Hi, we need a micro digital metal-gear servo for our online shop, for people who build and repair foam model aircraft. Plan on 100,000 a year. It should sell at about 15 euros, so it can't cost us more than 6 to make. It's a 13 g class servo for 4.8 to 6 V. At 6 V it has to give 0.245 N m at stall and 0.12 s per 60 degrees, and hold 0.8 kg at the 10 mm hole of the horn through a flight. Travel should be at least 80 degrees each way.

It has to drop into the models people already own. That means a 23.8 x 12 mm cut-out, two M2 screws 28.5 mm apart on the centre line, and no more than 33 mm from the bottom to the tip of the output. Customers keep their horns: 21-tooth micro spline, 4.9 mm across, sockets up to 2.8 mm deep, M2 screw. The lead is 150 mm with three wires and a JR-type plug. They fly in fair weather, off grass.

Returns are what worry me. We post these in padded envelopes, so expect drops from a metre that land on the output. Then people tug the lead, or twist the horn past its end by hand to see if it works. None of that should break it. They also send servos back when the horn doesn't sit straight at neutral, so every one should centre alike out of the bag.

**Design reasoning**

**1. What the ratings ask of the inside**

At stall, 0.245 N m is 24.5 N at a 10 mm horn hole. The steady load is 0.8 kg × 9.81 × 10 mm = 0.078 N m, about a third of stall. The cut-out fixes the body at 23.5 × 11.64 mm. With end walls of 1.5 and 0.95 mm, 21 mm of length is left inside for motor, gears and angle sensor.

**2. Motor upright beside the output**

An 8 × 10 × 12 mm brushed motor gives 1.9 mN m at stall and 22,000 rpm. Laid along the case, can and shaft take 14.3 mm. That leaves less than 7 mm beside them for an 8.8 mm potentiometer, and the drive needs a right-angle gear. Standing up, the motor takes 8 mm of length and all gears are plain spurs. The sensor and board fit beside it, under the gears. The cost aim rules out a coreless or brushless motor.

An 18,000 rpm winding would take 0.119 s per 60° running free, which leaves nothing for acceleration. The motor is therefore wound with 18% fewer turns of the same wire. That keeps the stall torque, and raises the stall current from 0.96 to 1.17 A.

**3. Four stages on two axes**

The ratio is 47/9 × (31/9)³ = 213. Three stages would need about 54 teeth on each wheel. Within the same 9.6 mm diameter that means module 0.175, where four stages allow 0.3, under the same force in the last mesh. Gears 1 and 3 run on a fixed pin. Gear 2 runs free on the output's own spindle, 6.0 mm away, so no third axis is needed.

With 90% assumed at each mesh:

| Mesh | Wheel torque at stall | Tooth force | Wheel width |
|---|---|---|---|
| Motor to gear 1 | 0.0082 N m | 1.7 N | 0.5 mm |
| Gear 1 to 2 | 0.0255 N m | 5.5 N | 0.8 mm |
| Gear 2 to 3 | 0.079 N m | 17 N | 1.2 mm |
| Gear 3 to output | 0.245 N m | 53 N | 2.0 mm |

The motor must give 1.75 mN m and has 1.9. The 9-tooth pinions are shifted out by 0.45 module, close to the 0.47 that frees them of undercut. The wheels are shifted in by as much, which keeps them to 9.63 mm in a 10 mm room.

**4. Metals that follow the load**

The last mesh presses its flanks with about 1,750 MPa at the pitch point at stall (56 N along the line of action, on 1.85 mm of width). Pinion 3 and the output gear are therefore case-hardened 16MnCr5, and so is pinion 2. Gear 3 is hardened C45. Gear 2 carries only 5.5 N, so it is brass, blanked from strip, which serves the cost. At stall its flanks still see about 710 MPa, so their wear must be tested. The motor mesh has module 0.2, finer than the hobs to hand. Its pinion and gear 1 are metal injection moulded in 42CrMo4, gear 1 with its own pinion in one piece.

**5. An output meant to take a knock**

The brass shaft carries the spline, the journal and a stop tab. The steel output gear is pressed on separately, because brass would not bear the flank pressure.

- **Sideways, above:** a 5 × 8 × 2 mm ball bearing sits close under the horn. With all forces in line it sees (56 × 6.4 + 18 × 4.5 + 6 × 3.1 + 24.5 × 14.4) / 10 = 81 N.
- **Sideways, below:** the 1.42 mm spindle runs in a brass bush with up to 45 N. That is 45 / (1.42 × 3.15) = 10 MPa at no more than 103 rpm. A second ball bearing would add cost for little.
- **Push on the spline:** it goes through the spindle's 2.0 mm collar to the bush and a 0.8 mm floor in the case. The potentiometer's rotor lets the spindle slide, so it takes no thrust.
- **Pull:** a shoulder on the shaft meets the bearing's inner ring.

**6. Stops and a repeatable neutral**

The controller commands up to 90° each way. A 2 mm wide tab meets the ends of a groove in the gear cover at 98°, still 12° short of the end of the 220° potentiometer. At stall the tab presses with 0.245 N m / 4.45 mm = 55 N on about 1 mm², half of the roughly 110 MPa that moist PA6-GF30 bears.

The potentiometer sits on the output spindle itself. A geared sensor would add backlash, and a magnetic one cost. Ground flats at both ends of the spindle key shaft and rotor in one position. The remaining error is trimmed in the controller.

**7. A case in three layers**

Gears go in from above, and motor, sensor and board from below, so a middle case with a deck stands between two covers. The seats for motor nose, pin and bush are all formed from one side of the mould, which holds the gear centres. Four 1.2 × 19 mm screws from below clamp all three pieces and reach 3.5 mm into the gear cover. The ears are part of that cover, with their underside at its seam.

**8. Board and lead**

Motor tags and potentiometer legs are soldered straight into the 12 × 9.4 mm board, so the lead's wires are the only ones inside. The lead has three 28 AWG wires (1.4 A, against 1.17 A at stall). A tongue on the middle case squeezes their 1.1 mm insulation to 0.9 mm in a notch of the bottom cover, to keep a tug off the solder.

**How the pieces are made at 100,000 a year**

- Three case pieces: PA6-GF30, injection moulded, with 0.5 to 1° of draft on the main walls.
- Output shaft: C360 brass, turned, then milled, tapped and broached.
- Output gear, pinions 2 and 3: turned, hobbed, case-hardened.
- Gears 2 and 3: blanked, reamed, hobbed; gear 3 is then hardened.
- Motor pinion and gear 1: metal injection moulded, reamed, hardened.
- Spindle: 420 stainless, headed, hardened, ground.
- Bush: C360 brass, turned.
- Board: two-layer FR4. Labels: die-cut PET.
- Bought: motor, potentiometer, ball bearing, gear pin, case screws, plug and contacts.

**Assembly**

1. Press bush and gear pin into the middle case.
2. Press the pinion on the motor, and push the motor in from below.
3. Stand the spindle in the bush. Press gears 2 and 3 onto their pinions, then stack gears 1, 2 and 3, greasing each.
4. Press the output gear onto its shaft, and the two onto the spindle, tab over the flat, with an anvil under the spindle.
5. Fit the gear cover with its bearing.
6. From below, push in the potentiometer at mid-track, then solder the board with its lead. Trim the neutral.
7. Fit the bottom cover, drive the four screws and apply the labels.

For service, the four screws free the gear cover; the bottom cover comes off once the side labels are cut at its seam. The journal is a slip fit, so the gear cover lifts off by hand and the gears can be reached.

**Check against the brief**

- **Stall torque, 0.245 N m at 6 V:** to be tested. 1.9 mN m × 213 × 0.9⁴ = 0.266 N m. At 4.8 V it falls by a fifth, to about 0.21.
- **0.12 s per 60°:** to be tested. 22,000 / 213 = 103 rpm gives 0.097 s running free. If gear friction takes a tenth of the speed, that becomes 0.107 s. A rotor of about 1 g and 5.5 mm diameter adds 0.005 s to get up to speed, which makes 0.112 s.
- **0.8 kg at 10 mm:** to be tested for motor heat. There is no brake, so holding draws current, 22% more than with an 18,000 rpm winding.
- **Travel of 80°:** met, 90° each way.
- **Cut-out:** met by the body, 23.5 × 11.9 mm over the labels, a close fit in width. Moulding tolerance and swelling in damp air must be shown to stay within the 0.1 mm left. The lead leaves through the end wall, so a deep, rigid pocket needs a slot for it.
- **M2 screws at 28.5 mm:** met. The spacing is right, and the holes are 2.2 mm, the fine clearance size for M2. Holes of 2.0 mm would leave the screw almost no play.
- **Horn:** to be tested. Tooth count, diameter, depth and screw agree, but the spline's gaps are round-bottomed, so its grip must be tried on customers' horns.
- **Plug and 150 mm lead:** met, with the lead measured from board to contacts.
- **Height of 33 mm:** met, 29.4 mm with the screw heads.
- **13 g:** missed by estimate. The parts add up to about 13.4 g, and the wires add about 0.9 g. Question for the buyer: does 14.3 g still pass as the 13 g class? An aluminium output shaft would save only about 1 g, and its spline and horn thread would wear sooner.
- **Drops, lead tugs, forced horn:** to be tested. A fall from a metre brings 14.3 g × 9.81 × 1 m = 0.14 J; the force this puts on spindle, ball bearing and case floor is still to be worked out, as is the tongue's grip on the lead. A twist of about 0.5 N m takes the stop to its strength; if hands reach that, tab and groove ends need more area.
- **Neutral:** to be tested on built servos.
- **Cost of 6 euros:** not costed; parts, tooling and labour have to be priced before release. The brushed motor, the potentiometer, the single ball bearing and the blanked wheels serve it.

Weak spots: the case has no seals, so wet grass can let water in. The board needs a protective coating, which isn't in the design yet. The last mesh has 0.055 mm of backlash, about 0.7° at the horn, which the sensor cannot remove. If that spoils the neutral, the wheel teeth must be thinned less. The 81 N on the ball bearing must be confirmed against its static rating.

design.py (build123d, millimetres) builds the pieces and their assembly, and ends with product, the parts list, where each made piece names the folder of its shop programs. Its other words: bodies: what moves as one, the first standing still; joins: how the copies of a body hold; joints: a tree, each at 0 in the pose drawn; stops: copies that meet at the end of a range; couples: gears, screws, belts and cables; cables: drawn only; order: each copy with the way it comes from, and how far; show: about six seconds of the product at work; yearly: how many are made in a year; spec: the ratings, loads, sizes and flows of such a product; drives: what moves each axis; tools: tool points with their payload. Part 1 of 2:

FILE: design.py
"""Micro digital metal-gear servo, 13 g class: 4.8 to 6 V, 0.245 N m, 0.12 s per 60 degrees."""

import math
from collections import namedtuple

from build123d import *


# The servo's own frame: z along the output axis from the bottom face, x along the case toward the lead.
# The three case pieces share that origin.

# Case, outside
CASE_L = 23.5
CASE_W = 11.64
CORNER_R = 0.4
EDGE_R = 0.25
LOW_SEAM_Z = 7.3
HIGH_SEAM_Z = 16.0
FLAT_Z = 21.0
TOWER_Z = 25.05
CASE_DRAFT = 0.5
COVER_DRAFT = 1.0
EAR_SPAN = 32.5
EAR_T = 1.4
EAR_CHAMFER = 1.0
EAR_PITCH = 28.5
EAR_HOLE_D = 2.2  # fine clearance for M2 mounting screws
EAR_SLOT_W = 1.1
TOWER_D = 11.48
LOBE_D = 6.3
LOBE_BLEND_R = 2.0
FOOT_R = 0.2  # blends at the foot of the tower and at the root of the ears
COLLAR_D, COLLAR_H = 6.2, 0.7
BOSS_D, BOSS_H = 2.2, 0.9
TONGUE_W = 4.0
TONGUE_Z = 4.2
HEAD_NOTCH, HEAD_NOTCH_H = 2.35, 0.5

# Axes
OUTPUT_X = 5.9
CENTRES = 6.0
PIN_X = OUTPUT_X - CENTRES

# Case, inside
WALL = 0.95
SIDE_WALL = 1.5  # walls of the middle case that carry lips
CASE_FIT = 0.05  # a side, at lips, lugs and tongue
RIM_H, LIP_H, LIP_DRAFT = 0.8, 0.5, 3
RIM_T, RIM_END_X, LUG_L = 0.7, -4.4, 1.6  # lip and lugs that locate the gear cover
LEAD_IN, SMALL_LEAD_IN = 0.3, 0.15  # the smaller where a rim is too thin for the other
INSIDE_R, FLOOR_R = 0.4, 0.25
DECK_UNDER_Z, DECK_Z = 14.0, 14.8
BUSH_BOSS_D, BUSH_FLOOR, SPINDLE_WAY_D = 5.0, 0.8, 1.8  # boss under the deck
PIN_BOSS_D, PIN_FLOOR = 2.8, 0.8  # boss under the deck
PAD_D, PAD_Z = 3.4, 15.0  # thrust face under the first gear
PARTITION_H = 5.5
MOTOR_GAP = 0.04  # round the can
RIB_W, RIB_L, RIB_PITCH, RIB_GRIP = 0.8, 1.1, 3.6, 2.4  # crush ribs that grip motor and potentiometer
RIB_CRUSH = 0.05  # a side
CRUSH, PIN_CRUSH = 0.04, 0.012  # on diameter, in seats that locate a part which a shoulder holds
WHEEL_ROOM_D = 10.0
PINION_ROOM_D = 4.2
SHAFT_HOLE_D = 5.2
LEDGE_L, LEDGE_REACH, LEDGE_GAP, BOARD_LEDGE_X = 0.8, 1.2, 0.1, 2.6  # keep motor and board from backing out
REST_X, REST_REACH = 7.5, 1.95  # ribs under the potentiometer

# Case screws
SCREW_INSET = 1.3
SCREW_D, SCREW_PITCH = 1.2, 0.4
SCREW_L, SCREW_THREAD_L = 19.0, 5.0
SCREW_HEAD_D, SCREW_HEAD_H = 1.9, 0.9
SCREW_HOLE_D, SCREW_PILOT_D = 1.3, 1.05
SCREW_PLACES = [(sx * (CASE_L / 2 - SCREW_INSET), sy * (CASE_W / 2 - SCREW_INSET)) for sx in (-1, 1) for sy in (-1, 1)]

# Gear train, 47/9 x 31/9 x 31/9 x 31/9 = 213 : 1. The second, third and output gears are hobbed wheels, pressed onto hobbed pinions and the shaft.
# The motor's mesh is finer than the finest hob, so motor pinion and first gear are metal injection moulded
Teeth = namedtuple("Teeth", "module count shift thinning topping", defaults=[0])
PRESSURE_ANGLE, SHIFT = 20, 0.45
PINION_THINNING, WHEEL_THINNING, PINION_TOPPING = 0.015, 0.04, 0.035  # 0.055 of backlash a mesh, and a land on the pinions' tips
MOTOR_TEETH = Teeth(0.2, 9, SHIFT, PINION_THINNING, PINION_TOPPING)
FIRST_TEETH = Teeth(0.2, 47, -SHIFT, WHEEL_THINNING)
PINION_TEETH = Teeth(0.3, 9, SHIFT, PINION_THINNING, PINION_TOPPING)
WHEEL_TEETH = Teeth(0.3, 31, -SHIFT, WHEEL_THINNING)
MOTOR_X = PIN_X - MOTOR_TEETH.module * (MOTOR_TEETH.count + FIRST_TEETH.count) / 2
END_PLAY = 0.04  # at each thrust face
WHEEL_GAP, LAST_GAP, LUG_GAP = 0.4, 0.25, 0.2  # between the fast wheels, and under and over the output gear
GEAR_1_W, GEAR_2_W, GEAR_3_W, OUTPUT_W = 0.5, 0.8, 1.2, 2.0
WHEEL_BORE, STUB_BITE = 3.0, 0.05  # the stubs of a pinion's teeth bite into the brass wheel, on diameter
STUB_PRESS = 0.02  # the hardened wheel takes no bite, and a tighter fit would close its pinion on the pin
MOTOR_PINION_L = 1.2
PIN_D, PIN_L, PIN_Z, PIN_END_GAP = 1.2, 13.8, 11.4, 0.2
PIN_BORE, PIN_SOCKET_D = 1.23, 1.22  # in the pinions and in the cover
GEAR_1_Z = PAD_Z + END_PLAY
GEAR_2_Z = GEAR_1_Z + GEAR_1_W + WHEEL_GAP
GEAR_3_Z = GEAR_2_Z + GEAR_2_W + WHEEL_GAP
OUTPUT_Z = GEAR_3_Z + GEAR_3_W + LAST_GAP
LUG_Z = OUTPUT_Z + OUTPUT_W + LUG_GAP
PINION_1_L = GEAR_3_Z - END_PLAY - GEAR_1_Z
PINION_2_L = OUTPUT_Z - END_PLAY - GEAR_2_Z
PINION_3_L = LUG_Z - END_PLAY - GEAR_3_Z

# Output
TIP_Z = 29.0
SPLINE_COUNT, SPLINE_D, SPLINE_ROOT_D = 21, 4.9, 4.3  # 21-tooth micro servo spline, for horns with a socket up to 2.8 deep
SPLINE_L, SPLINE_CHAMFER = 2.8, 0.35  # a plain band stays between the teeth and the collar
FLUTE_D = 0.6  # the spline is finer than the finest hob, so its gaps are plunged and round
HORN_SCREW_D, HORN_PITCH, HORN_SINK_D = 2.0, 0.4, 2.5  # M2 horn screw
HORN_THREAD_L, HORN_HOLE_L = 4.0, 7.0
HORN_CORE_D = HORN_SCREW_D - HORN_PITCH
BEARING_BORE, BEARING_D, BEARING_W = 5.0, 8.0, 2.0  # MR85
INNER_RING_D, OUTER_RING_BORE = 5.8, 7.1
BEARING_Z, BEARING_WAY_D = 22.25, 8.1  # the bearing goes in past the stop lug
JOURNAL_D = BEARING_BORE - 0.02  # a slip fit, so that the cover comes off by hand
OUTPUT_BORE, OUTPUT_SEAT_D = 4.5, 4.54  # in the output gear, and over the knurl of its shaft
TAB_W, TAB_REACH, TAB_ROOT_R, TAB_GAP = 2.0, 4.85, 1.6, 0.2  # stop tab, and its gap under the bearing
TRAVEL, STOP_ANGLE = 90, 98  # each way from neutral: the most that the controller commands, and the hard stops
SPINDLE_D, SPINDLE_Z, SPINDLE_POINT, SPINDLE_COLLAR_D = 1.42, 7.8, 0.25, 2.0
SPINDLE_FLAT_X = 0.45  # the flats at both ends lie in one plane, and face the same way as the stop tab
SPINDLE_GRIP, SPINDLE_KEY_L = 1.5, 1.4  # round and flatted, in the output shaft
SPINDLE_BORE, SPINDLE_HOLE_D, KEY_PLAY = 1.45, 1.41, 0.01  # running, pressed, and at the flat
BUSH_HOLE_D, BUSH_D = 3.0, 3.03
BARB_D, BARB_L, BARB_DEPTH, BARB_NECK_D = 3.1, 0.4, 1.6, 2.8
DRILL_POINT = 118
CHAMFER = 0.1
OUTPUT_L = TIP_Z - OUTPUT_Z
SHOULDER_H = BEARING_Z - 2 * END_PLAY - OUTPUT_Z
TAB_TOP_H = BEARING_Z - TAB_GAP - OUTPUT_Z
SPINDLE_L = OUTPUT_Z + SPINDLE_GRIP + SPINDLE_KEY_L - SPINDLE_Z

# Motor, potentiometer and board
MOTOR_D, MOTOR_FLATS, MOTOR_L, MOTOR_CAP_L = 10.0, 8.0, 12.0, 2.0
MOTOR_NOSE_D, MOTOR_NOSE_L, MOTOR_TAIL_L = 3.6, 0.8, 0.6
MOTOR_SHAFT_D, MOTOR_SHAFT_L = 0.8, 2.3
MOTOR_PINION_BORE, MOTOR_PINION_Z = 0.79, 14.9
TAG_W, TAG_T, TAG_HOLE_D, HOLE_PITCH = 0.5, 0.2, 0.7, 1.27  # tags of the motor, legs of the potentiometer, and their holes in the board
MOTOR_TAG_H = 1.7  # where the tags leave the brush cap
POT_L, POT_W, POT_H, POT_CHAMFER = 8.8, 8.2, 3.5, 1.5
POT_ROTOR_D, POT_ROTOR_RECESS = 3.2, 0.4
POT_LEAF_T, POT_LEAF_PRELOAD = 0.25, 0.03  # the leaf in the rotor that presses on the spindle's flat
LEG_PROUD = 0.6  # under the board
BOARD_L, BOARD_W, BOARD_T, BOARD_CORNER_R = 12.0, 9.4, 0.8, 0.6
BOARD_FROM_X, BOARD_Z = -1.6, 2.3  # beside the motor
BOARD_STEP_X, BOARD_NECK_W = 6.9, 6.2  # the lead's end passes between the ribs under the potentiometer
TAG_X, LEAD_HOLE_X = -0.55, 9.3
POT_Z = LOW_SEAM_Z + CASE_FIT + POT_H
BUSH_Z = POT_Z + BUSH_FLOOR
BUSH_L = DECK_Z - BUSH_Z
MOTOR_Z = DECK_UNDER_Z - MOTOR_L
MOTOR_TAGS = [(TAG_X, k * HOLE_PITCH) for k in (-2, 2)]
POT_LEGS = [(TAG_X, k * HOLE_PITCH) for k in (-1, 0, 1)]
LEAD_HOLES = [(LEAD_HOLE_X, k * HOLE_PITCH) for k in (-1, 0, 1)]

# Labels, lead and plug
LABEL_T, LABEL_R = 0.1, 0.2
SIDE_LABEL_L, SIDE_LABEL_H, SIDE_LABEL_Z = 22.6, 11.0, 10.4
TOP_LABEL_L, TOP_LABEL_W, TOP_LABEL_X = 6.1, 10.8, -7.5
WIRE_D = 1.1
LEAD_GAP = 0.9  # the tongue squeezes the insulation to this; the wires are drawn round
LEAD_Z = TONGUE_Z - LEAD_GAP / 2
PLUG_PITCH, PLUG_W, PLUG_T, PLUG_L = 2.54, 7.9, 2.7, 14.0  # JR servo plug for 0.64 square pins
PLUG_KEY, PLUG_KEY_L = 0.6, 9.5
PLUG_CELL, PLUG_MOUTH, PLUG_FRONT = 1.7, 1.0, 0.8
WINDOW_FROM, WINDOW_TO, LATCH_FROM, LATCH_W = 4.0, 8.5, 5.7, 1.3
CONTACT_BOX_L, CONTACT_L, CONTACT_T = 4.8, 11.0, 0.2

ON_BASE = (Align.CENTER, Align.CENTER, Align.MIN)
HANGING = (Align.CENTER, Align.CENTER, Align.MAX)


def level(z):
    return Plane.XY.offset(z)


def lean(height, angle):
    return height * math.tan(math.radians(angle))


def tip_d(teeth):
    return teeth.module * (teeth.count + 2 + 2 * teeth.shift) - 2 * teeth.topping


def root_d(teeth):
    return teeth.module * (teeth.count - 2.5 + 2 * teeth.shift)


def point_h(drill_d):
    return drill_d / 2 / math.tan(math.radians(DRILL_POINT / 2))


def top_edges(part):
    return part.faces().sort_by(Axis.Z)[-1].outer_wire().edges()


def tooth_gaps(teeth):
    """The round-bottomed gaps between the teeth of an involute gear, with a tooth on +x."""
    angle = math.radians(PRESSURE_ANGLE)
    pitch_r = teeth.module * teeth.count / 2
    base_r = pitch_r * math.cos(angle)
    root_r = root_d(teeth) / 2
    foot_r = root_r + 0.2 * teeth.module
    tip_r = tip_d(teeth) / 2
    tooth = teeth.module * (math.pi / 2 + 2 * teeth.shift * math.tan(angle)) - teeth.thinning

    def flank(r, side):
        roll = math.acos(min(base_r / r, 1))
        half_tooth = tooth / (2 * pitch_r) + (math.tan(angle) - angle) - (math.tan(roll) - roll)
        half_gap = math.pi / teeth.count - half_tooth
        return r * math.cos(half_gap), side * r * math.sin(half_gap)

    start_r = max(base_r, foot_r)
    radii = [start_r + (tip_r + 0.01 - start_r) * (k / 4) ** 1.5 for k in range(5)]
    with BuildSketch(mode=Mode.PRIVATE) as gap:
        with BuildLine():
            for side in (-1, 1):
                Spline([flank(r, side) for r in radii])
                if base_r > foot_r:
                    Line(flank(foot_r, side), flank(base_r, side))
            ThreePointArc(flank(foot_r, -1), (root_r, 0), flank(foot_r, 1))
            Polyline(flank(radii[-1], -1), (tip_r + teeth.module, 0), flank(radii[-1], 1))
        make_face()
    with BuildSketch(mode=Mode.PRIVATE) as gaps:
        with PolarLocations(0, teeth.count, start_angle=180 / teeth.count):
            add(gap.sketch)
    return gaps.sketch


def turned(outline):
    """A solid of revolution about z, from the (radius, height) corners of its half section."""
    with BuildPart(mode=Mode.PRIVATE) as solid:
        with BuildSketch(Plane.XZ):
            Polygon(*outline, align=None)
        revolve(axis=Axis.Z)
    return solid.part


def flatted(d, flats):
    """A circle with two flats, which face +x and -x."""
    with BuildSketch(mode=Mode.PRIVATE) as shape:
        Circle(d / 2)
        Rectangle(flats, 2 * d, mode=Mode.INTERSECT)
    return shape.sketch


def d_shape(d, flat_x):
    """A circle with one flat, which faces +x."""
    with BuildSketch(mode=Mode.PRIVATE) as shape:
        Circle(d / 2)
        with Locations((flat_x, 0)):
            Rectangle(d, d, align=(Align.MIN, Align.CENTER), mode=Mode.SUBTRACT)
    return shape.sketch


def case_outline():
    with BuildSketch(mode=Mode.PRIVATE) as outline:
        RectangleRounded(CASE_L, CASE_W, CORNER_R)
    return outline.sketch


def case_room(side_wall=WALL, fit=0.0):
    """The inside of the case at a seam: a rectangle less the four screw posts, with its corners rounded."""
    inset = fit + INSIDE_R
    post = 4 * SCREW_INSET + 2 * inset
    with BuildSketch(mode=Mode.PRIVATE) as room:
        Rectangle(CASE_L - 2 * (WALL + inset), CASE_W - 2 * (side_wall + inset))
        with GridLocations(CASE_L, CASE_W, 2, 2):
            RectangleRounded(post, post, SCREW_INSET + inset, mode=Mode.SUBTRACT)
        offset(amount=INSIDE_R)
    return room.sketch


def tower_outline():
    """The round tower and its lobe, joined by two hollow blends."""
    to_tower, to_lobe = TOWER_D / 2 + LOBE_BLEND_R, LOBE_D / 2 + LOBE_BLEND_R
    along = (to_lobe**2 - to_tower**2 + CENTRES**2) / (2 * CENTRES)
    blends = [(PIN_X + along, side * math.sqrt(to_lobe**2 - along**2)) for side in (-1, 1)]
    with BuildSketch(mode=Mode.PRIVATE) as outline:
        Polygon((PIN_X, 0), blends[0], (OUTPUT_X, 0), blends[1], align=None)
        with Locations(*blends):
            Circle(LOBE_BLEND_R, mode=Mode.SUBTRACT)
        with Locations((OUTPUT_X, 0)):
            Circle(TOWER_D / 2)
        with Locations((PIN_X, 0)):
            Circle(LOBE_D / 2)
    return outline.sketch


def drafted(sketch, z0, z1, angle):
    """The sketch, true to size at z0, drawn out to z1 with walls that lean in by the angle."""
    way = Vector(0, 0, math.copysign(1, z1 - z0))
    solids = []
    for face in sketch.faces():
        with BuildPart(mode=Mode.PRIVATE) as prism:
            extrude(Pos(0, 0, z0) * face, amount=abs(z1 - z0), dir=way)
            walls = [f for f in prism.faces() if abs(f.normal_at().Z) < 0.5]
            draft(walls, Plane((0, 0, z0), z_dir=way), angle)
        solids += prism.solids()
    return Part(solids)


def pocket(sketch, mouth_z, floor_z, angle):
    """What a core takes out of a moulding: drafted, and rounded at its floor."""
    with BuildPart(mode=Mode.PRIVATE) as core:
        add(drafted(sketch, mouth_z, floor_z, angle))
        fillet(core.faces().sort_by(Axis.Z, reverse=floor_z > mouth_z)[0].edges(), FLOOR_R)
    return core.part


def core_pin(d, z0, z1):
    """A round hole that has its diameter at z0 and narrows with the draft toward z1."""
    with BuildSketch(mode=Mode.PRIVATE) as mouth:
        Circle(d / 2)
    return drafted(mouth.sketch, z0, z1, CASE_DRAFT)


def mouth(d, z, way, lead_in=LEAD_IN):
    """The lead-in of a round hole that opens at z and runs up (1) or down (-1) from there."""
    return turned([(0, z), (d / 2 + lead_in, z), (d / 2, z + way * lead_in), (0, z + way * lead_in)])


def motor_room(floor_z):
    """Eases the long walls where the round of the can passes them; widest at the lower seam."""
    with BuildSketch(mode=Mode.PRIVATE) as room:
        with Locations((MOTOR_X, 0)):
            add(flatted(MOTOR_D + 2 * (MOTOR_GAP + lean(abs(floor_z - LOW_SEAM_Z), CASE_DRAFT)), MOTOR_FLATS + 2 * MOTOR_GAP))
    return drafted(room.sketch, LOW_SEAM_Z, floor_z, CASE_DRAFT)


def tower_with_foot():
    """The tower and its lobe, blended into the flat of the cover as far as that reaches."""
    edge = 2 * (EDGE_R + lean(FLAT_Z - HIGH_SEAM_Z, COVER_DRAFT))
    tower = drafted(tower_outline(), FLAT_Z - WALL, TOWER_Z, COVER_DRAFT)
    with BuildPart(mode=Mode.PRIVATE) as blended:
        with Locations(level(FLAT_Z)):
            Box(2 * CASE_L, 2 * CASE_W, EDGE_R, align=HANGING)
        add(tower)
        fillet(blended.faces().filter_by(Plane.XY).sort_by(Axis.Z)[-2].inner_wires()[0].edges(), FOOT_R)
        with BuildSketch(level(FLAT_Z)):
            RectangleRounded(CASE_L - edge, CASE_W - edge, 2 * CORNER_R)
        extrude(amount=TOWER_Z, both=True, mode=Mode.INTERSECT)
        add(tower)
    return blended.part


def make_gear_cover():
    ceiling_z = FLAT_Z - WALL
    seat_r, seat_floor_z = (BEARING_D - CRUSH) / 2, BEARING_Z + BEARING_W
    with BuildSketch() as ears:
        Rectangle(EAR_SPAN, CASE_W)
        chamfer(ears.vertices(), EAR_CHAMFER)
    with BuildSketch() as keys:
        with Locations((RIM_END_X + CASE_FIT + RIB_W / 2, 0)), GridLocations(0, CASE_W - WALL - RIM_T - CASE_FIT, 1, 2):
            Rectangle(RIB_W, WALL + RIM_T - LEAD_IN)
    with BuildSketch() as sweep:
        Circle(WHEEL_ROOM_D / 2 - lean(LUG_Z - HIGH_SEAM_Z, CASE_DRAFT))
        apex = Vector(-TAB_W / 2 / math.sin(math.radians(STOP_ANGLE)), 0)
        Polygon(apex, *[apex + Vector(CASE_W, 0).rotate(Axis.Z, turn) for turn in (STOP_ANGLE, 180, -STOP_ANGLE)], align=None, mode=Mode.SUBTRACT)
    with BuildPart() as cover:
        add(drafted(case_outline(), HIGH_SEAM_Z, FLAT_Z, COVER_DRAFT))
        fillet(top_edges(cover), EDGE_R)

        # Mounting ears, blended into the end walls
        add(drafted(ears.sketch, HIGH_SEAM_Z, HIGH_SEAM_Z + EAR_T, COVER_DRAFT))
        with BuildSketch(level(HIGH_SEAM_Z)):
            with GridLocations(EAR_PITCH, 0, 2, 1):
                Circle(EAR_HOLE_D / 2)
            with GridLocations(EAR_SPAN, 0, 2, 1):
                Rectangle(EAR_SPAN - EAR_PITCH, EAR_SLOT_W)
        extrude(amount=EAR_T, mode=Mode.SUBTRACT)
        root_l = CASE_L - 2 * lean(EAR_T + FOOT_R, COVER_DRAFT)
        with BuildSketch(Plane.XZ):
            with Locations((0, HIGH_SEAM_Z + EAR_T)):
                Rectangle(root_l + 2 * FOOT_R, 2 * FOOT_R)
            with Locations((0, HIGH_SEAM_Z + EAR_T + FOOT_R)), GridLocations(root_l + 2 * FOOT_R, 0, 2, 1):
                Circle(FOOT_R, mode=Mode.SUBTRACT)
        extrude(amount=CASE_W / 2 - CORNER_R, both=True)

        # Tower with its lobe, collar and pin boss
        add(tower_with_foot())
        fillet(top_edges(cover), EDGE_R)
        for x, d, h in ((OUTPUT_X, COLLAR_D, COLLAR_H), (PIN_X, BOSS_D, BOSS_H)):
            with Locations((x, 0, TOWER_Z)):
                Cone(d / 2, d / 2 - lean(h, COVER_DRAFT), h, align=ON_BASE)
            fillet(top_edges(cover), EDGE_R)

        # Gear room with a lead-in, relieved where the wheels pass the walls; two keys meet the ends of the middle case's lip
        add(pocket(case_room(), HIGH_SEAM_Z, ceiling_z, COVER_DRAFT), mode=Mode.SUBTRACT)
        chamfer(cover.faces().sort_by(Axis.Z)[0].inner_wires()[0].edges(), LEAD_IN)
        for x, top_z in ((PIN_X, ceiling_z), (OUTPUT_X, LUG_Z)):
            with Locations((x, 0)):
                add(core_pin(WHEEL_ROOM_D, HIGH_SEAM_Z, top_z), mode=Mode.SUBTRACT)
        add(drafted(keys.sketch, ceiling_z, HIGH_SEAM_Z + LEAD_IN, CASE_DRAFT))

        # Room for the last mesh; over it and wholly under the bearing, the groove whose two ends stop the tab
        with Locations((PIN_X, 0)):
            add(core_pin(PINION_ROOM_D, ceiling_z, LUG_Z), mode=Mode.SUBTRACT)
        with Locations((OUTPUT_X, 0)):
            add(drafted(sweep.sketch, LUG_Z, BEARING_Z, CASE_DRAFT), mode=Mode.SUBTRACT)

            # Bearing seat, a full ring, whose floor touches the outer ring only
            way_r = BEARING_WAY_D / 2
            add(turned([(0, LUG_Z), (way_r + SMALL_LEAD_IN, LUG_Z), (way_r + lean(BEARING_Z - LUG_Z, CASE_DRAFT), LUG_Z + LEAD_IN), (way_r, BEARING_Z),
                        (seat_r, BEARING_Z + SMALL_LEAD_IN), (seat_r, seat_floor_z), (OUTER_RING_BORE / 2, seat_floor_z),
                        (SHAFT_HOLE_D / 2, seat_floor_z + LEAD_IN), (SHAFT_HOLE_D / 2, TIP_Z), (0, TIP_Z)]), mode=Mode.SUBTRACT)

        # Blind holes for the gear pin and the case screws
        with Locations((PIN_X, 0)):
            add(mouth(PIN_SOCKET_D, LUG_Z, 1), mode=Mode.SUBTRACT)
        with Locations((PIN_X, 0, LUG_Z)):
            Cylinder(PIN_SOCKET_D / 2, PIN_Z + PIN_L + PIN_END_GAP - LUG_Z, align=ON_BASE, mode=Mode.SUBTRACT)
        with Locations(*SCREW_PLACES):
            add(core_pin(SCREW_PILOT_D, HIGH_SEAM_Z, ceiling_z), mode=Mode.SUBTRACT)
        with Locations(level(HIGH_SEAM_Z)), Locations(*SCREW_PLACES):
            Cone(SCREW_HOLE_D / 2, SCREW_PILOT_D / 2 - CASE_FIT, SCREW_PITCH, align=ON_BASE, mode=Mode.SUBTRACT)
    return cover.part


def crush_ribs(sketch, grip_z):
    """Ribs that hang from the deck and grip from grip_z down, straight where they grip, and with a lead-in at their ends."""
    with BuildPart(mode=Mode.PRIVATE) as ribs:
        extrude(Pos(0, 0, DECK_UNDER_Z) * sketch, amount=DECK_UNDER_Z - grip_z + RIB_GRIP, dir=(0, 0, -1))
        chamfer(ribs.edges().group_by(Axis.Z)[0], LEAD_IN)
    return ribs.part


def make_middle_case():
    lip_t = SIDE_WALL - WALL - CASE_FIT
    partition_x = MOTOR_X + MOTOR_FLATS / 2 + SMALL_LEAD_IN
    with BuildSketch() as bay:
        add(case_room(fit=CASE_FIT + RIM_T))
        split(bisect_by=Plane.YZ.offset(PIN_X), keep=Keep.BOTTOM)
        with Locations((PIN_X, 0), (OUTPUT_X, 0)):
            Circle(WHEEL_ROOM_D / 2)
    with BuildSketch() as rim:
        add(case_room(fit=CASE_FIT))
        split(bisect_by=Plane.YZ.offset(RIM_END_X), keep=Keep.BOTTOM)
        with Locations(((PIN_X + OUTPUT_X) / 2, 0)):
            Rectangle(LUG_L, CASE_W - 2 * (WALL + CASE_FIT))
        add(bay.sketch, mode=Mode.SUBTRACT)
    with BuildSketch() as room:
        add(case_room(SIDE_WALL))
        split(bisect_by=Plane.YZ.offset(SIDE_WALL - CASE_L / 2), keep=Keep.TOP)
    with BuildSketch() as partition:
        with Locations((partition_x, 0)):
            Rectangle(WALL, CASE_W - SIDE_WALL, align=(Align.MIN, Align.CENTER))
    with BuildSketch() as lips:
        from_x, to_x = partition_x - WALL, REST_X - RIB_W / 2 - CASE_FIT
        with Locations(((from_x + to_x) / 2, 0)), GridLocations(0, CASE_W - 2 * SIDE_WALL + lip_t, 1, 2):
            Rectangle(to_x - from_x, lip_t)
        with Locations((SIDE_WALL - CASE_L / 2, 0)):
            Rectangle(lip_t, CASE_W - 4 * SCREW_INSET - 2 * INSIDE_R, align=(Align.MAX, Align.CENTER))
    with BuildSketch() as tongue:
        with Locations(((CASE_L - WALL) / 2, 0)):
            Rectangle(WALL, TONGUE_W)
    with BuildSketch() as motor_ribs:
        with Locations((MOTOR_X, 0)), GridLocations(MOTOR_FLATS - 2 * RIB_CRUSH + RIB_L, RIB_PITCH, 2, 2):
            SlotOverall(RIB_L, RIB_W)
    with BuildSketch() as pot_ribs:
        with Locations((OUTPUT_X, 0)), GridLocations(RIB_PITCH, POT_W - 2 * RIB_CRUSH + RIB_L, 2, 2):
            SlotOverall(RIB_L, RIB_W, rotation=90)
        for side, length in ((-1, PIN_BOSS_D), (1, RIB_L)):
            with Locations((OUTPUT_X + side * (POT_L / 2 - RIB_CRUSH + length / 2), 0)):
                SlotOverall(length, RIB_W)
    with BuildPart() as case:
        add(drafted(case_outline(), LOW_SEAM_Z, HIGH_SEAM_Z, CASE_DRAFT))

        # The gear deck lies in a tray; a lip round the motor's end and a lug each side between the wheels locate the gear cover
        add(drafted(bay.sketch, HIGH_SEAM_Z, DECK_Z, CASE_DRAFT), mode=Mode.SUBTRACT)
        add(drafted(rim.sketch, HIGH_SEAM_Z, HIGH_SEAM_Z + RIM_H, LIP_DRAFT))
        with Locations((PIN_X, 0, DECK_Z)):
            Cylinder(PAD_D / 2, PAD_Z - DECK_Z, align=ON_BASE)

        # Pockets of motor and potentiometer, with a partition, grip ribs, and the bosses of gear pin and bush
        add(pocket(room.sketch, LOW_SEAM_Z, DECK_UNDER_Z, CASE_DRAFT), mode=Mode.SUBTRACT)
        add(motor_room(DECK_UNDER_Z), mode=Mode.SUBTRACT)
        add(drafted(partition.sketch, DECK_UNDER_Z, DECK_UNDER_Z - PARTITION_H, CASE_DRAFT))
        add(crush_ribs(motor_ribs.sketch, DECK_UNDER_Z - INSIDE_R))
        add(crush_ribs(pot_ribs.sketch, POT_Z))
        for x, d, end_z in ((PIN_X, PIN_BOSS_D, PIN_Z - PIN_FLOOR), (OUTPUT_X, BUSH_BOSS_D, POT_Z)):
            with Locations((x, 0)):
                add(core_pin(d, DECK_UNDER_Z, end_z))

        # Lips that locate the bottom cover
        add(drafted(lips.sketch, LOW_SEAM_Z, LOW_SEAM_Z - LIP_H, LIP_DRAFT))

        # Tongue that squeezes the lead against the floor of its notch
        add(drafted(tongue.sketch, LOW_SEAM_Z, TONGUE_Z, CASE_DRAFT))

        # Seats of motor nose, gear pin and bush, and the screw holes; the floor under the bush takes the push on a horn
        for x, d, floor_z, mouth_z, way in ((MOTOR_X, MOTOR_NOSE_D - CRUSH, DECK_UNDER_Z, DECK_UNDER_Z, 1),
                                            (PIN_X, PIN_D - PIN_CRUSH, PIN_Z, PAD_Z, -1), (OUTPUT_X, BUSH_HOLE_D, BUSH_Z, DECK_Z, -1)):
            with Locations((x, 0, floor_z)):
                Cylinder(d / 2, HIGH_SEAM_Z - floor_z, align=ON_BASE, mode=Mode.SUBTRACT)
            with Locations((x, 0)):
                add(mouth(d, mouth_z, way), mode=Mode.SUBTRACT)
        with Locations((OUTPUT_X, 0, BUSH_Z)):
            Cylinder(SPINDLE_WAY_D / 2, BUSH_FLOOR, align=HANGING, mode=Mode.SUBTRACT)
        with Locations(*SCREW_PLACES):
            add(core_pin(SCREW_HOLE_D + 2 * lean(HIGH_SEAM_Z - LOW_SEAM_Z, CASE_DRAFT), LOW_SEAM_Z, HIGH_SEAM_Z), mode=Mode.SUBTRACT)
    return case.part


def make_bottom_cover():
    with BuildSketch() as rests:
        with Locations((REST_X, 0)), GridLocations(0, CASE_W - WALL - REST_REACH, 1, 2):
            Rectangle(RIB_W + 2 * lean(LOW_SEAM_Z - WALL, CASE_DRAFT), REST_REACH)
    with BuildSketch() as notch:
        with Locations((CASE_L / 2, 0)):
            Rectangle(3 * WALL, TONGUE_W + 2 * CASE_FIT)
    with BuildPart() as cover:
        add(drafted(case_outline(), LOW_SEAM_Z, 0, CASE_DRAFT))
        fillet(cover.faces().sort_by(Axis.Z)[0].edges(), EDGE_R)
        add(pocket(case_room(), LOW_SEAM_Z, WALL, CASE_DRAFT), mode=Mode.SUBTRACT)
        chamfer(cover.faces().sort_by(Axis.Z)[-1].inner_wires()[0].edges(), LEAD_IN)

        # Room for the motor, ledges under it and under the board, and two ribs that hold the potentiometer up to its boss
        add(motor_room(MOTOR_Z - MOTOR_TAIL_L), mode=Mode.SUBTRACT)
        for x, under_z in ((MOTOR_X, MOTOR_Z), (BOARD_LEDGE_X, BOARD_Z)):
            with BuildSketch(mode=Mode.PRIVATE) as ledges:
                with Locations((x, 0)), GridLocations(0, CASE_W - WALL - LEDGE_REACH, 1, 2):
                    Rectangle(LEDGE_L, LEDGE_REACH)
            add(drafted(ledges.sketch, WALL, under_z - LEDGE_GAP, COVER_DRAFT))
        add(drafted(rests.sketch, WALL, LOW_SEAM_Z, CASE_DRAFT))

        # Notch for the lead and the tongue
        add(drafted(notch.sketch, LOW_SEAM_Z, TONGUE_Z - LEAD_GAP, CASE_DRAFT), mode=Mode.SUBTRACT)

        # Corner notches for the screw heads
        with BuildSketch():
            with GridLocations(CASE_L, CASE_W, 2, 2):
                RectangleRounded(2 * HEAD_NOTCH, 2 * HEAD_NOTCH, HEAD_NOTCH - SCREW_INSET)
        extrude(amount=HEAD_NOTCH_H, mode=Mode.SUBTRACT)
        with Locations(*SCREW_PLACES):
            add(core_pin(SCREW_HOLE_D + 2 * lean(LOW_SEAM_Z, CASE_DRAFT), LOW_SEAM_Z, 0), mode=Mode.SUBTRACT)
    return cover.part


def output_shaft_outline():
    """Radius and height from the seat of the gear, over the flange that the tab is milled from, to shoulder, journal and spline."""
    seat_r, hub_r, journal_r, spline_r = OUTPUT_SEAT_D / 2, INNER_RING_D / 2, JOURNAL_D / 2, SPLINE_D / 2
    journal_end = BEARING_Z + BEARING_W - OUTPUT_Z
    return [(seat_r - CHAMFER, 0), (seat_r, LEAD_IN), (seat_r, OUTPUT_W), (TAB_REACH, OUTPUT_W), (TAB_REACH, TAB_TOP_H), (hub_r, TAB_TOP_H),
            (hub_r, SHOULDER_H), (journal_r, SHOULDER_H), (journal_r, journal_end), (spline_r, journal_end + LEAD_IN),
            (spline_r, OUTPUT_L - SPLINE_CHAMFER), (spline_r - SPLINE_CHAMFER, OUTPUT_L)]


def tab_outline():
    """The hub with its stop tab on +x, and a fillet between the two."""
    with BuildSketch(mode=Mode.PRIVATE) as outline:
        Circle(INNER_RING_D / 2)
        Rectangle(CASE_W, TAB_W, align=(Align.MIN, Align.CENTER))
        fillet([v for v in outline.vertices() if abs(math.hypot(v.X, v.Y) - INNER_RING_D / 2) < 1e-6 and abs(abs(v.Y) - TAB_W / 2) < 1e-6], TAB_ROOT_R)
    return outline.sketch


def make_output_shaft():
    with BuildPart() as shaft:
        add(turned([(0, 0), *output_shaft_outline(), (0, OUTPUT_L)]))
        with BuildSketch(level(OUTPUT_L)):
            with PolarLocations((SPLINE_ROOT_D + FLUTE_D) / 2, SPLINE_COUNT):
                Circle(FLUTE_D / 2)
        extrude(amount=-SPLINE_L, mode=Mode.SUBTRACT)

        # Stop tab
        with BuildSketch(level(OUTPUT_W)):
            Circle(CASE_W / 2)
            add(tab_outline(), mode=Mode.SUBTRACT)
        extrude(amount=TAB_TOP_H - OUTPUT_W, mode=Mode.SUBTRACT)

        # Tapped hole for the horn screw
        with Locations(level(OUTPUT_L)):
            CounterSinkHole(HORN_SCREW_D / 2, HORN_SINK_D / 2, HORN_THREAD_L, 90)
            Hole(HORN_CORE_D / 2, HORN_HOLE_L)
        with Locations(level(OUTPUT_L - HORN_HOLE_L)):
            Cone(0, HORN_CORE_D / 2, point_h(HORN_CORE_D), align=HANGING, mode=Mode.SUBTRACT)

        # Socket for the spindle: a round press seat, and beyond it the D that sets the potentiometer's zero to the tab
        add(turned([(0, 0), (SPINDLE_HOLE_D / 2 + SMALL_LEAD_IN, 0), (SPINDLE_HOLE_D / 2, SMALL_LEAD_IN), (SPINDLE_HOLE_D / 2, SPINDLE_GRIP),
                    (0, SPINDLE_GRIP + point_h(SPINDLE_HOLE_D))]), mode=Mode.SUBTRACT)
        extrude(d_shape(SPINDLE_HOLE_D, SPINDLE_FLAT_X + KEY_PLAY), amount=OUTPUT_L, dir=(0, 0, 1), mode=Mode.SUBTRACT)
    return shaft.part


def make_spindle():
    """Its collar stands on the bush, carries the second gear, and takes the push on a horn."""
    with BuildPart() as spindle:
        Cylinder(SPINDLE_D / 2, SPINDLE_L, align=ON_BASE)
        chamfer(spindle.edges().filter_by(GeomType.CIRCLE), SPINDLE_POINT)
        with Locations(level(DECK_Z - SPINDLE_Z)):
            Cylinder(SPINDLE_COLLAR_D / 2, GEAR_2_Z - END_PLAY - DECK_Z, align=ON_BASE)
        for z, length in ((0, POT_Z - SPINDLE_Z), (SPINDLE_L - SPINDLE_KEY_L, SPINDLE_KEY_L)):
            with Locations((SPINDLE_FLAT_X, 0, z)):
                Box(SPINDLE_D, SPINDLE_D, length, align=(Align.MIN, Align.CENTER, Align.MIN), mode=Mode.SUBTRACT)
    return spindle.part


def toothed(outline, teeth, bore, mouth_on_top=False, lead_in=SMALL_LEAD_IN):
    """A gear from its blank's outline: teeth right through, and a bore with a lead-in on the side from which its shaft comes."""
    length = outline[-1][1]
    with BuildPart(mode=Mode.PRIVATE) as gear:
        add(turned([(bore / 2, 0), *outline, (bore / 2, length)]))
        if lead_in:
            add(mouth(bore, length, -1, lead_in) if mouth_on_top else mouth(bore, 0, 1, lead_in), mode=Mode.SUBTRACT)
        extrude(tooth_gaps(teeth), amount=length, dir=(0, 0, 1), mode=Mode.SUBTRACT)
    return gear.part


def pinion_outline(wheel_w, length, interference=STUB_BITE):
    """Radius and height along a pinion's blank: the stub for its wheel, the teeth, and their ends bevelled to slide into mesh."""
    stub_r, tip_r = (WHEEL_BORE + interference) / 2, tip_d(PINION_TEETH) / 2
    return [(stub_r - CHAMFER / 2, 0), (stub_r, CHAMFER), (stub_r, wheel_w), (tip_r, wheel_w), (tip_r, length - SMALL_LEAD_IN), (root_d(PINION_TEETH) / 2 - CHAMFER / 2, length)]


def wheel_outline(teeth, width):
    return [(tip_d(teeth) / 2, 0), (tip_d(teeth) / 2, width)]


PINION_2_OUTLINE = pinion_outline(GEAR_2_W, PINION_2_L)
PINION_3_OUTLINE = pinion_outline(GEAR_3_W, PINION_3_L, STUB_PRESS)
OUTPUT_GEAR_OUTLINE = [(tip_d(WHEEL_TEETH) / 2 - LEAD_IN, 0), (tip_d(WHEEL_TEETH) / 2, SMALL_LEAD_IN), (tip_d(WHEEL_TEETH) / 2, OUTPUT_W)]
BARB_Z = BUSH_L - BARB_DEPTH
BUSH_OUTLINE = [(BUSH_D / 2 - CHAMFER, 0), (BUSH_D / 2, LEAD_IN), (BUSH_D / 2, BARB_Z - BARB_L), (BARB_D / 2, BARB_Z), (BARB_NECK_D / 2, BARB_Z),
                (BARB_NECK_D / 2, BARB_Z + BARB_L / 2), (BUSH_D / 2, BARB_Z + 1.5 * BARB_L), (BUSH_D / 2, BUSH_L)]


def make_motor_pinion(bore=MOTOR_PINION_BORE, lead_in=CHAMFER):
    tip_r = tip_d(MOTOR_TEETH) / 2
    return toothed([(tip_r, 0), (tip_r, MOTOR_PINION_L - LEAD_IN), (tip_r - LEAD_IN, MOTOR_PINION_L)], MOTOR_TEETH, bore, lead_in=lead_in)


def make_first_gear(bore=PIN_BORE, lead_in=LEAD_IN):
    """Wheel and pinion in one piece."""
    with BuildPart() as gear:
        add(toothed(pinion_outline(GEAR_1_W, PINION_1_L), PINION_TEETH, bore, lead_in=lead_in))
        add(toothed(wheel_outline(FIRST_TEETH, GEAR_1_W), FIRST_TEETH, bore, lead_in=lead_in))
    return gear.part


def make_second_pinion():
    return toothed(PINION_2_OUTLINE, PINION_TEETH, SPINDLE_BORE, lead_in=CHAMFER)


def make_third_pinion():
    return toothed(PINION_3_OUTLINE, PINION_TEETH, PIN_BORE)


def make_second_gear():
    return toothed(wheel_outline(WHEEL_TEETH, GEAR_2_W), WHEEL_TEETH, WHEEL_BORE, mouth_on_top=True, lead_in=CHAMFER)


def make_third_gear():
    return toothed(wheel_outline(WHEEL_TEETH, GEAR_3_W), WHEEL_TEETH, WHEEL_BORE, mouth_on_top=True, lead_in=CHAMFER)


def make_output_gear():
    return toothed(OUTPUT_GEAR_OUTLINE, WHEEL_TEETH, OUTPUT_BORE, mouth_on_top=True)


def make_deck_bush():
    with BuildPart() as bush:
        add(turned([(SPINDLE_BORE / 2, 0), *BUSH_OUTLINE, (SPINDLE_BORE / 2, BUSH_L)]))
        add(mouth(SPINDLE_BORE, BUSH_L, -1, CHAMFER / 2), mode=Mode.SUBTRACT)
    return bush.part


def board_outline():
    with BuildSketch(mode=Mode.PRIVATE) as outline:
        with Locations((BOARD_FROM_X, 0)):
            Rectangle(BOARD_STEP_X - BOARD_FROM_X, BOARD_W, align=(Align.MIN, Align.CENTER))
            Rectangle(BOARD_L, BOARD_NECK_W, align=(Align.MIN, Align.CENTER))
        fillet(outline.vertices(), BOARD_CORNER_R)
    return outline.sketch


def make_control_board():
    with BuildPart() as board:
        with BuildSketch():
            add(board_outline())
            with Locations(*MOTOR_TAGS, *POT_LEGS, *LEAD_HOLES):
                Circle(TAG_HOLE_D / 2, mode=Mode.SUBTRACT)
        extrude(amount=BOARD_T)
    return board.part


def label(length, width):
    with BuildPart() as film:
        with BuildSketch():
            RectangleRounded(length, width, LABEL_R)
        extrude(amount=LABEL_T)
    return film.part


def make_side_label():
    return label(SIDE_LABEL_L, SIDE_LABEL_H)


def make_top_label():
    return label(TOP_LABEL_L, TOP_LABEL_W)


# Bought parts


def bent_tags(holes, origin_x, origin_z, root_x, top_z):
    """Strips that leave a part sideways at root_x and top_z, and are bent down through the board; in the frame of that part."""
    knee_x, end_z = TAG_X - origin_x, BOARD_Z - LEG_PROUD - origin_z
    with BuildPart(mode=Mode.PRIVATE) as tags:
        for _, y in holes:
            with BuildSketch(Plane.XZ.offset(-y)):
                with BuildLine():
                    FilletPolyline((root_x, top_z - TAG_T / 2), (knee_x, top_z - TAG_T / 2), (knee_x, end_z), radius=1.5 * TAG_T)
                    offset(amount=TAG_T / 2, kind=Kind.INTERSECTION)
                make_face()
            extrude(amount=TAG_W / 2, both=True)
    return tags.part


def make_motor_can():
    """Flat-sided can with its brush cap and two solder tags at one side; the front face lies on z = 0."""
    with BuildPart() as can:
        extrude(flatted(MOTOR_D, MOTOR_FLATS), amount=MOTOR_L, dir=(0, 0, -1))
        fillet(top_edges(can), 0.4)
        with BuildSketch(level(MOTOR_CAP_L - MOTOR_L)):
            Circle(MOTOR_D)
            add(flatted(MOTOR_D - 0.3, MOTOR_FLATS - 0.3), mode=Mode.SUBTRACT)
        extrude(amount=-0.15, mode=Mode.SUBTRACT)
        Cylinder(MOTOR_NOSE_D / 2, MOTOR_NOSE_L, align=ON_BASE)
        chamfer(top_edges(can), CHAMFER)
        with Locations((0, 0, -MOTOR_L)):
            Cylinder(MOTOR_NOSE_D / 2, MOTOR_TAIL_L, align=HANGING)
        add(bent_tags(MOTOR_TAGS, MOTOR_X, DECK_UNDER_Z, MOTOR_FLATS / 2 - TAG_W, MOTOR_TAG_H - MOTOR_L))
        with Locations((0, 0, MOTOR_NOSE_L)):
            Cylinder(MOTOR_SHAFT_D / 2 + 0.02, MOTOR_NOSE_L + MOTOR_L, align=HANGING, mode=Mode.SUBTRACT)
    return can.part


def make_motor_shaft():
    with BuildPart() as rotor:
        with Locations((0, 0, MOTOR_SHAFT_L)):
            Cylinder(MOTOR_SHAFT_D / 2, MOTOR_SHAFT_L + MOTOR_L - END_PLAY, align=HANGING)
        chamfer(top_edges(rotor), CHAMFER)
    return rotor.part


def make_potentiometer_body():
    """The face that lies against the deck's boss is z = 0; three legs reach down through the board."""
    with BuildPart() as body:
        with BuildSketch() as outline:
            Rectangle(POT_L, POT_W)
            chamfer(outline.vertices(), POT_CHAMFER)
            Circle(POT_ROTOR_D / 2 + 0.03, mode=Mode.SUBTRACT)
        extrude(amount=-POT_H)
        chamfer(top_edges(body), LEAD_IN)
        add(bent_tags(POT_LEGS, OUTPUT_X, POT_Z, TAG_W - POT_L / 2, 2 * TAG_T - POT_H))
    return body.part


def make_potentiometer_rotor():
    """The flat of its D-shaped bore is a leaf: it drives the wiper without play, and lets the spindle slide endwise."""
    leaf_x = SPINDLE_FLAT_X - POT_LEAF_PRELOAD
    with BuildPart() as rotor:
        with BuildSketch(level(-POT_ROTOR_RECESS)):
            Circle(POT_ROTOR_D / 2)
            add(d_shape(SPINDLE_BORE, leaf_x), mode=Mode.SUBTRACT)
            with Locations((leaf_x + 1.5 * POT_LEAF_T, 0)):
                SlotOverall(POT_ROTOR_D / 2, POT_LEAF_T, rotation=90, mode=Mode.SUBTRACT)
        extrude(amount=POT_ROTOR_RECESS - POT_H)
        chamfer(rotor.faces().sort_by(Axis.Z)[-1].inner_wires().sort_by(Axis.X)[0].edges(), SMALL_LEAD_IN)
    return rotor.part


def ring(bore, d, width, edge=0.0):
    with BuildPart() as part:
        Cylinder(d / 2, width, align=ON_BASE)
        Hole(bore / 2)
        if edge:
            chamfer(part.edges().filter_by(GeomType.CIRCLE), edge)
    return part.part


def make_bearing_inner_ring():
    return ring(BEARING_BORE, INNER_RING_D, BEARING_W, CHAMFER)


def make_bearing_outer_ring():
    with BuildPart() as outer:
        add(ring(OUTER_RING_BORE, BEARING_D, BEARING_W, CHAMFER))
        with BuildSketch(level(0.3)):
            Circle((OUTER_RING_BORE + BEARING_D) / 4)
            Circle(INNER_RING_D / 2 + 0.03, mode=Mode.SUBTRACT)
        extrude(amount=BEARING_W - 0.6)
    return outer.part


def make_gear_pin():
    with BuildPart() as pin:
        Cylinder(PIN_D / 2, PIN_L, align=ON_BASE)
        fillet(pin.edges().filter_by(GeomType.CIRCLE), LEAD_IN)
    return pin.part


def make_case_screw():
    with BuildPart() as screw:
        Cylinder(SCREW_HEAD_D / 2, SCREW_HEAD_H, align=ON_BASE)
        fillet(top_edges(screw), SCREW_HEAD_H / 2)
        Cylinder(SCREW_D / 2, SCREW_L, align=HANGING)
        chamfer(screw.edges().sort_by(Axis.Z)[0], SCREW_D / 4)
        for plane in (Plane.XZ, Plane.YZ):
            with BuildSketch(plane):
                with Locations((0, SCREW_HEAD_H)):
                    Trapezoid(0.65 * SCREW_HEAD_D, 0.6 * SCREW_HEAD_H, 50, rotation=180, align=(Align.CENTER, Align.MIN))
            extrude(amount=0.15, both=True, mode=Mode.SUBTRACT)
    return screw.part


def make_plug_housing():
    """The mouth is at x = 0 and the wires leave at +x; the latch windows face +z."""
    ways = dict(x_spacing=PLUG_PITCH, y_spacing=0, x_count=3, y_count=1)
    skin = (PLUG_T - PLUG_CELL) / 2
    with BuildPart() as housing:
        with BuildSketch(Plane.YZ) as nose:
            Rectangle(PLUG_W, PLUG_T)
            chamfer(nose.vertices().group_by(Axis.Y)[0], PLUG_KEY)
        extrude(amount=PLUG_KEY_L)
        with BuildSketch(Plane.YZ.offset(PLUG_KEY_L)):
            Rectangle(PLUG_W, PLUG_T)
        extrude(amount=PLUG_L - PLUG_KEY_L)
        with BuildSketch(Plane.YZ.offset(PLUG_FRONT)):
            with GridLocations(**ways):
                Rectangle(PLUG_CELL, PLUG_CELL)
        extrude(amount=PLUG_L, mode=Mode.SUBTRACT)
        with BuildSketch(Plane.YZ):
            with GridLocations(**ways):
                Rectangle(1.4 * PLUG_MOUTH, 1.4 * PLUG_MOUTH)
        extrude(amount=PLUG_FRONT, taper=20, mode=Mode.SUBTRACT)
        with BuildSketch(level(PLUG_T / 2)):
            with Locations((WINDOW_FROM, 0)):
                Rectangle(WINDOW_TO - WINDOW_FROM, PLUG_W, align=(Align.MIN, Align.CENTER))
            with Locations((LATCH_FROM, 0)), GridLocations(0, PLUG_PITCH, 1, 3):
                Rectangle(PLUG_L, LATCH_W, align=(Align.MIN, Align.CENTER), mode=Mode.SUBTRACT)
        extrude(amount=-skin - 0.1, mode=Mode.SUBTRACT)
        with Locations((LATCH_FROM, 0, PLUG_CELL / 2)), GridLocations(0, PLUG_PITCH, 1, 3):
            Box(0.8, LATCH_W, 0.4, align=(Align.MIN, Align.CENTER, Align.MAX))
    return housing.part


def make_socket_contact():
    """A square socket, a strip and a crimp barrel, in the frame of the middle cell of the housing."""
    box = PLUG_CELL - 0.02
    barrel_l = 3.0
    with BuildPart() as contact:
        with BuildSketch(Plane.YZ.offset(PLUG_FRONT)):
            Rectangle(box, box)
            Rectangle(PLUG_MOUTH, PLUG_MOUTH, mode=Mode.SUBTRACT)
        extrude(amount=CONTACT_BOX_L)
        with Locations((PLUG_FRONT, 0, -box / 2)):
            Box(CONTACT_L, WIRE_D, CONTACT_T + 0.05, align=(Align.MIN, Align.CENTER, Align.MIN))
        with BuildSketch(Plane.YZ.offset(PLUG_FRONT + CONTACT_L)):
            Circle(WIRE_D / 2 + CONTACT_T)
            Circle(WIRE_D / 2, mode=Mode.SUBTRACT)
        extrude(amount=-barrel_l)
    return contact.part


FLOOR_GAP = CASE_W / 2 + LABEL_T + lean(LOW_SEAM_Z - SIDE_LABEL_Z + SIDE_LABEL_H / 2, CASE_DRAFT)
LYING = Pos(0, 0, FLOOR_GAP) * Rot(90, 0, 0)
OUTWARD = [0, -1, 0]
INWARD = [0, 1, 0]
PLUG_AT = Pos(47, -1, PLUG_T / 2) * Rot(0, 0, 90)
LOOP_R = 10


def at(x, z, y=0):
    return LYING * Pos(x, y, z)


def spot(x, z, y=0):
    return list(at(x, z, y).position)

def side_label_place(turn):
    on_wall = Pos(0, -CASE_W / 2, LOW_SEAM_Z) * Rot(90 - CASE_DRAFT, 0, 0) * Pos(0, SIDE_LABEL_Z - LOW_SEAM_Z, 0)
    return LYING * Rot(0, 0, turn) * on_wall


def lead_wire(k, colour):
    """One wire of the flat lead, 150 long from its hole in the board through the notch to its contact; k is -1, 0 or 1 across the lead."""
    plug, floor_z = PLUG_AT.position, WIRE_D / 2
    near_y, far_x, far_y = plug.Y - LOOP_R, plug.X + 2 * LOOP_R, plug.Y + 3 * LOOP_R
    # Middle of the lead, heading, roll from lying flat, and pitch of the wires
    stations = [
        (spot(LEAD_HOLE_X, BOARD_Z + BOARD_T + WIRE_D / 2), (1, 0, 0), 90, HOLE_PITCH),
        (spot(CASE_L / 2 - WALL, LEAD_Z), (1, 0, 0), 90, WIRE_D),
        (spot(CASE_L / 2, LEAD_Z), (1, 0, 0), 90, WIRE_D),
        ((18, -6.3, 3.9), (1, -0.6, -0.4), 40, WIRE_D),
        ((24, -9.3, 2.1), (1, -0.4, -0.2), 40, WIRE_D),
        ((36, near_y, floor_z), (1, 0, 0), 0, WIRE_D),
        ((far_x - LOOP_R, near_y, floor_z), (1, 0, 0), 0, WIRE_D),
        ((far_x, near_y + LOOP_R, floor_z), (0, 1, 0), 0, WIRE_D),
        ((far_x, far_y, floor_z), (0, 1, 0), 0, WIRE_D),
        ((far_x - LOOP_R, far_y + LOOP_R, floor_z), (-1, 0, 0), 0, WIRE_D),
        ((plug.X, far_y, floor_z), (0, -1, 0), 0, WIRE_D),
        ((plug.X, plug.Y + PLUG_L + LOOP_R, floor_z), (0, -1, 0), 0, WIRE_D),
        ((plug.X, plug.Y + PLUG_L, plug.Z), (0, -1, 0), 0, PLUG_PITCH),
        ((plug.X, plug.Y + CONTACT_L - 1, plug.Z), (0, -1, 0), 0, PLUG_PITCH),
    ]
    through = []
    for middle, heading, roll, pitch in stations:
        right = Vector(heading).cross(Vector(0, 0, 1)).normalized()
        across = right.rotate(Axis((0, 0, 0), heading), -roll)
        through.append(["case", [round(v, 2) for v in Vector(middle) + across * k * pitch], list(heading)])
    return {"d": WIRE_D, "finish": colour, "through": through}


if __name__ == "__main__":
    side_label, screw, contact = make_side_label(), make_case_screw(), make_socket_contact()
    assembly = Compound(children=[
        LYING * make_middle_case(),  # Middle case-1
        LYING * make_gear_cover(),  # Gear cover-1
        LYING * make_bottom_cover(),  # Bottom cover-1
        *[at(x, HEAD_NOTCH_H, y) * Rot(180, 0, 0) * screw for x, y in SCREW_PLACES],  # Case screw
        at(OUTPUT_X, BUSH_Z) * make_deck_bush(),  # Deck bush-1
        at(PIN_X, PIN_Z) * make_gear_pin(),  # Gear pin-1
        at(MOTOR_X, DECK_UNDER_Z) * make_motor_can(),  # Motor can-1
        at(MOTOR_X, DECK_UNDER_Z) * make_motor_shaft(),  # Motor shaft-1
        at(MOTOR_X, MOTOR_PINION_Z) * make_motor_pinion(),  # Motor pinion-1
        at(PIN_X, GEAR_1_Z) * make_first_gear(),  # First gear-1
        at(OUTPUT_X, GEAR_2_Z) * make_second_gear(),  # Second gear-1
        at(OUTPUT_X, GEAR_2_Z) * make_second_pinion(),  # Second pinion-1
        at(PIN_X, GEAR_3_Z) * make_third_gear(),  # Third gear-1
        at(PIN_X, GEAR_3_Z) * make_third_pinion(),  # Third pinion-1
        at(OUTPUT_X, OUTPUT_Z) * make_output_gear(),  # Output gear-1
        at(OUTPUT_X, OUTPUT_Z) * make_output_shaft(),  # Output shaft-1
        at(OUTPUT_X, SPINDLE_Z) * make_spindle(),  # Spindle-1
        at(OUTPUT_X, BEARING_Z) * make_bearing_inner_ring(),  # Bearing inner ring-1
        at(OUTPUT_X, BEARING_Z) * make_bearing_outer_ring(),  # Bearing outer ring-1
        at(OUTPUT_X, POT_Z) * make_potentiometer_body(),  # Potentiometer body-1
        at(OUTPUT_X, POT_Z) * make_potentiometer_rotor(),  # Potentiometer rotor-1
        at(0, BOARD_Z) * make_control_board(),  # Control board-1
        *[side_label_place(turn) * side_label for turn in (0, 180)],  # Side label
        at(TOP_LABEL_X, FLAT_Z) * make_top_label(),  # Top label-1
        PLUG_AT * make_plug_housing(),  # Plug housing-1
        *[PLUG_AT * Pos(0, k * PLUG_PITCH, 0) * contact for k in (-1, 0, 1)],  # Socket contact
    ])

MOTOR = "brushed DC motor 8 x 10 x 12, shaft 0.8, side tags, 6 V, 22000 rpm, stall 1.17 A and 1.9 mN m"
POTENTIOMETER = "servo potentiometer 5k linear, hollow rotor with a sprung D bore, 220 degrees"
BEARING = "ball bearing MR85 5 x 8 x 2"
PLUG = "JR servo plug, 3 ways at 2.54, 3 A, crimped on its lead"
VOLTS, STALL_AMPS = 6, 1.17
STALL_TORQUE = 0.245  # N m
SCREWS = [f"Case screw-{n}" for n in range(1, 5)]

product = {
    "name": "Micro digital metal-gear servo, 13 g",
    "yearly": 100000,
    "pieces": {
        "Gear cover": {"folder": "gear_cover", "material": "PA6-GF30", "finish": "black plastic"},
        "Middle case": {"folder": "middle_case", "material": "PA6-GF30", "finish": "black plastic"},
        "Bottom cover": {"folder": "bottom_cover", "material": "PA6-GF30", "finish": "black plastic"},
        "Output shaft": {"folder": "output_shaft", "material": "brass C360", "finish": "brass"},
        "Output gear": {"folder": "output_gear", "material": "case-hardening steel 16MnCr5", "finish": "steel"},
        "Spindle": {"folder": "spindle", "material": "stainless steel 420", "finish": "stainless steel"},
        "Motor pinion": {"folder": "motor_pinion", "material": "alloy steel 42CrMo4", "finish": "steel"},
        "First gear": {"folder": "first_gear", "material": "alloy steel 42CrMo4", "finish": "steel"},
        "Second gear": {"folder": "second_gear", "material": "brass C260", "finish": "brass"},
        "Second pinion": {"folder": "second_pinion", "material": "case-hardening steel 16MnCr5", "finish": "steel"},
        "Third gear": {"folder": "third_gear", "material": "steel C45", "finish": "steel"},
        "Third pinion": {"folder": "third_pinion", "material": "case-hardening steel 16MnCr5", "finish": "steel"},
        "Deck bush": {"folder": "deck_bush", "material": "brass C360", "finish": "brass"},
        "Control board": {"folder": "control_board", "material": "FR4", "finish": "green"},
        "Side label": {"folder": "side_label", "material": "PET", "finish": "#d81e3c plastic"},
        "Top label": {"folder": "top_label", "material": "PET", "finish": "#d81e3c plastic"},
        "Motor can": {"bought": MOTOR, "material": "steel", "finish": "zinc steel", "grams": 3.6},
        "Motor shaft": {"bought": MOTOR, "material": "steel", "finish": "steel", "grams": 0.06},
        "Potentiometer body": {"bought": POTENTIOMETER, "material": "PBT", "finish": "green plastic", "grams": 0.45},
        "Potentiometer rotor": {"bought": POTENTIOMETER, "material": "acetal (POM)", "finish": "black plastic", "grams": 0.05},
        "Bearing inner ring": {"bought": BEARING, "material": "bearing steel 100Cr6", "finish": "steel", "grams": 0.1},
        "Bearing outer ring": {"bought": BEARING, "material": "bearing steel 100Cr6", "finish": "steel", "grams": 0.2},
        "Gear pin": {"bought": "hardened and ground needle roller 1.2 x 13.8", "material": "bearing steel 100Cr6", "finish": "steel", "grams": 0.12},
        "Case screw": {"bought": "pan-head tapping screw for plastics 1.2 x 19, cross recess", "material": "steel", "finish": "nickel", "grams": 0.18,
                       "threads": [{"male": True, "d": SCREW_D, "pitch": -SCREW_PITCH, "from": [0, 0, SCREW_THREAD_L - SCREW_L], "to": [0, 0, -SCREW_L]}]},
        "Plug housing": {"bought": PLUG, "material": "PBT", "finish": "black plastic", "grams": 0.22},
        "Socket contact": {"bought": PLUG, "material": "phosphor bronze", "finish": "tin", "grams": 0.06},
    },
    "bodies": {
        "case": ["Middle case-1"],
        # The inner ring is a slip fit, and is taken to turn with the output
        "output": ["Output shaft-1", "Output gear-1", "Spindle-1", "Bearing inner ring-1", "Potentiometer rotor-1"],
        "gear 3": ["Third pinion-1", "Third gear-1"],
        "gear 2": ["Second pinion-1", "Second gear-1"],
        "gear 1": ["First gear-1"],
        "rotor": ["Motor shaft-1", "Motor pinion-1"],
    },
    "joins": [
        ["Deck bush-1", "Middle case-1", "press"],  # barbed, between the floor of its seat and the spindle's collar
        ["Gear pin-1", "Middle case-1", "press"],  # a light push; the socket in the cover carries its other end and shuts it in
        ["Motor can-1", "Middle case-1", "press"],
        ["Potentiometer body-1", "Middle case-1", "press"],
        ["Motor can-1", "Control board-1", "solder"],
        ["Potentiometer body-1", "Control board-1", "solder"],
        ["Motor pinion-1", "Motor shaft-1", "press"],
        ["Second gear-1", "Second pinion-1", "press"],
        ["Third gear-1", "Third pinion-1", "press"],
        ["Output gear-1", "Output shaft-1", "press"],  # knurled
        ["Spindle-1", "Output shaft-1", "press"],
        ["Bearing outer ring-1", "Gear cover-1", "press"],
        ["Side label-1", "Middle case-1", "glue"],
        ["Side label-2", "Middle case-1", "glue"],
        ["Side label-1", "Bottom cover-1", "glue"],
        ["Side label-2", "Bottom cover-1", "glue"],
        ["Top label-1", "Gear cover-1", "glue"],
    ],
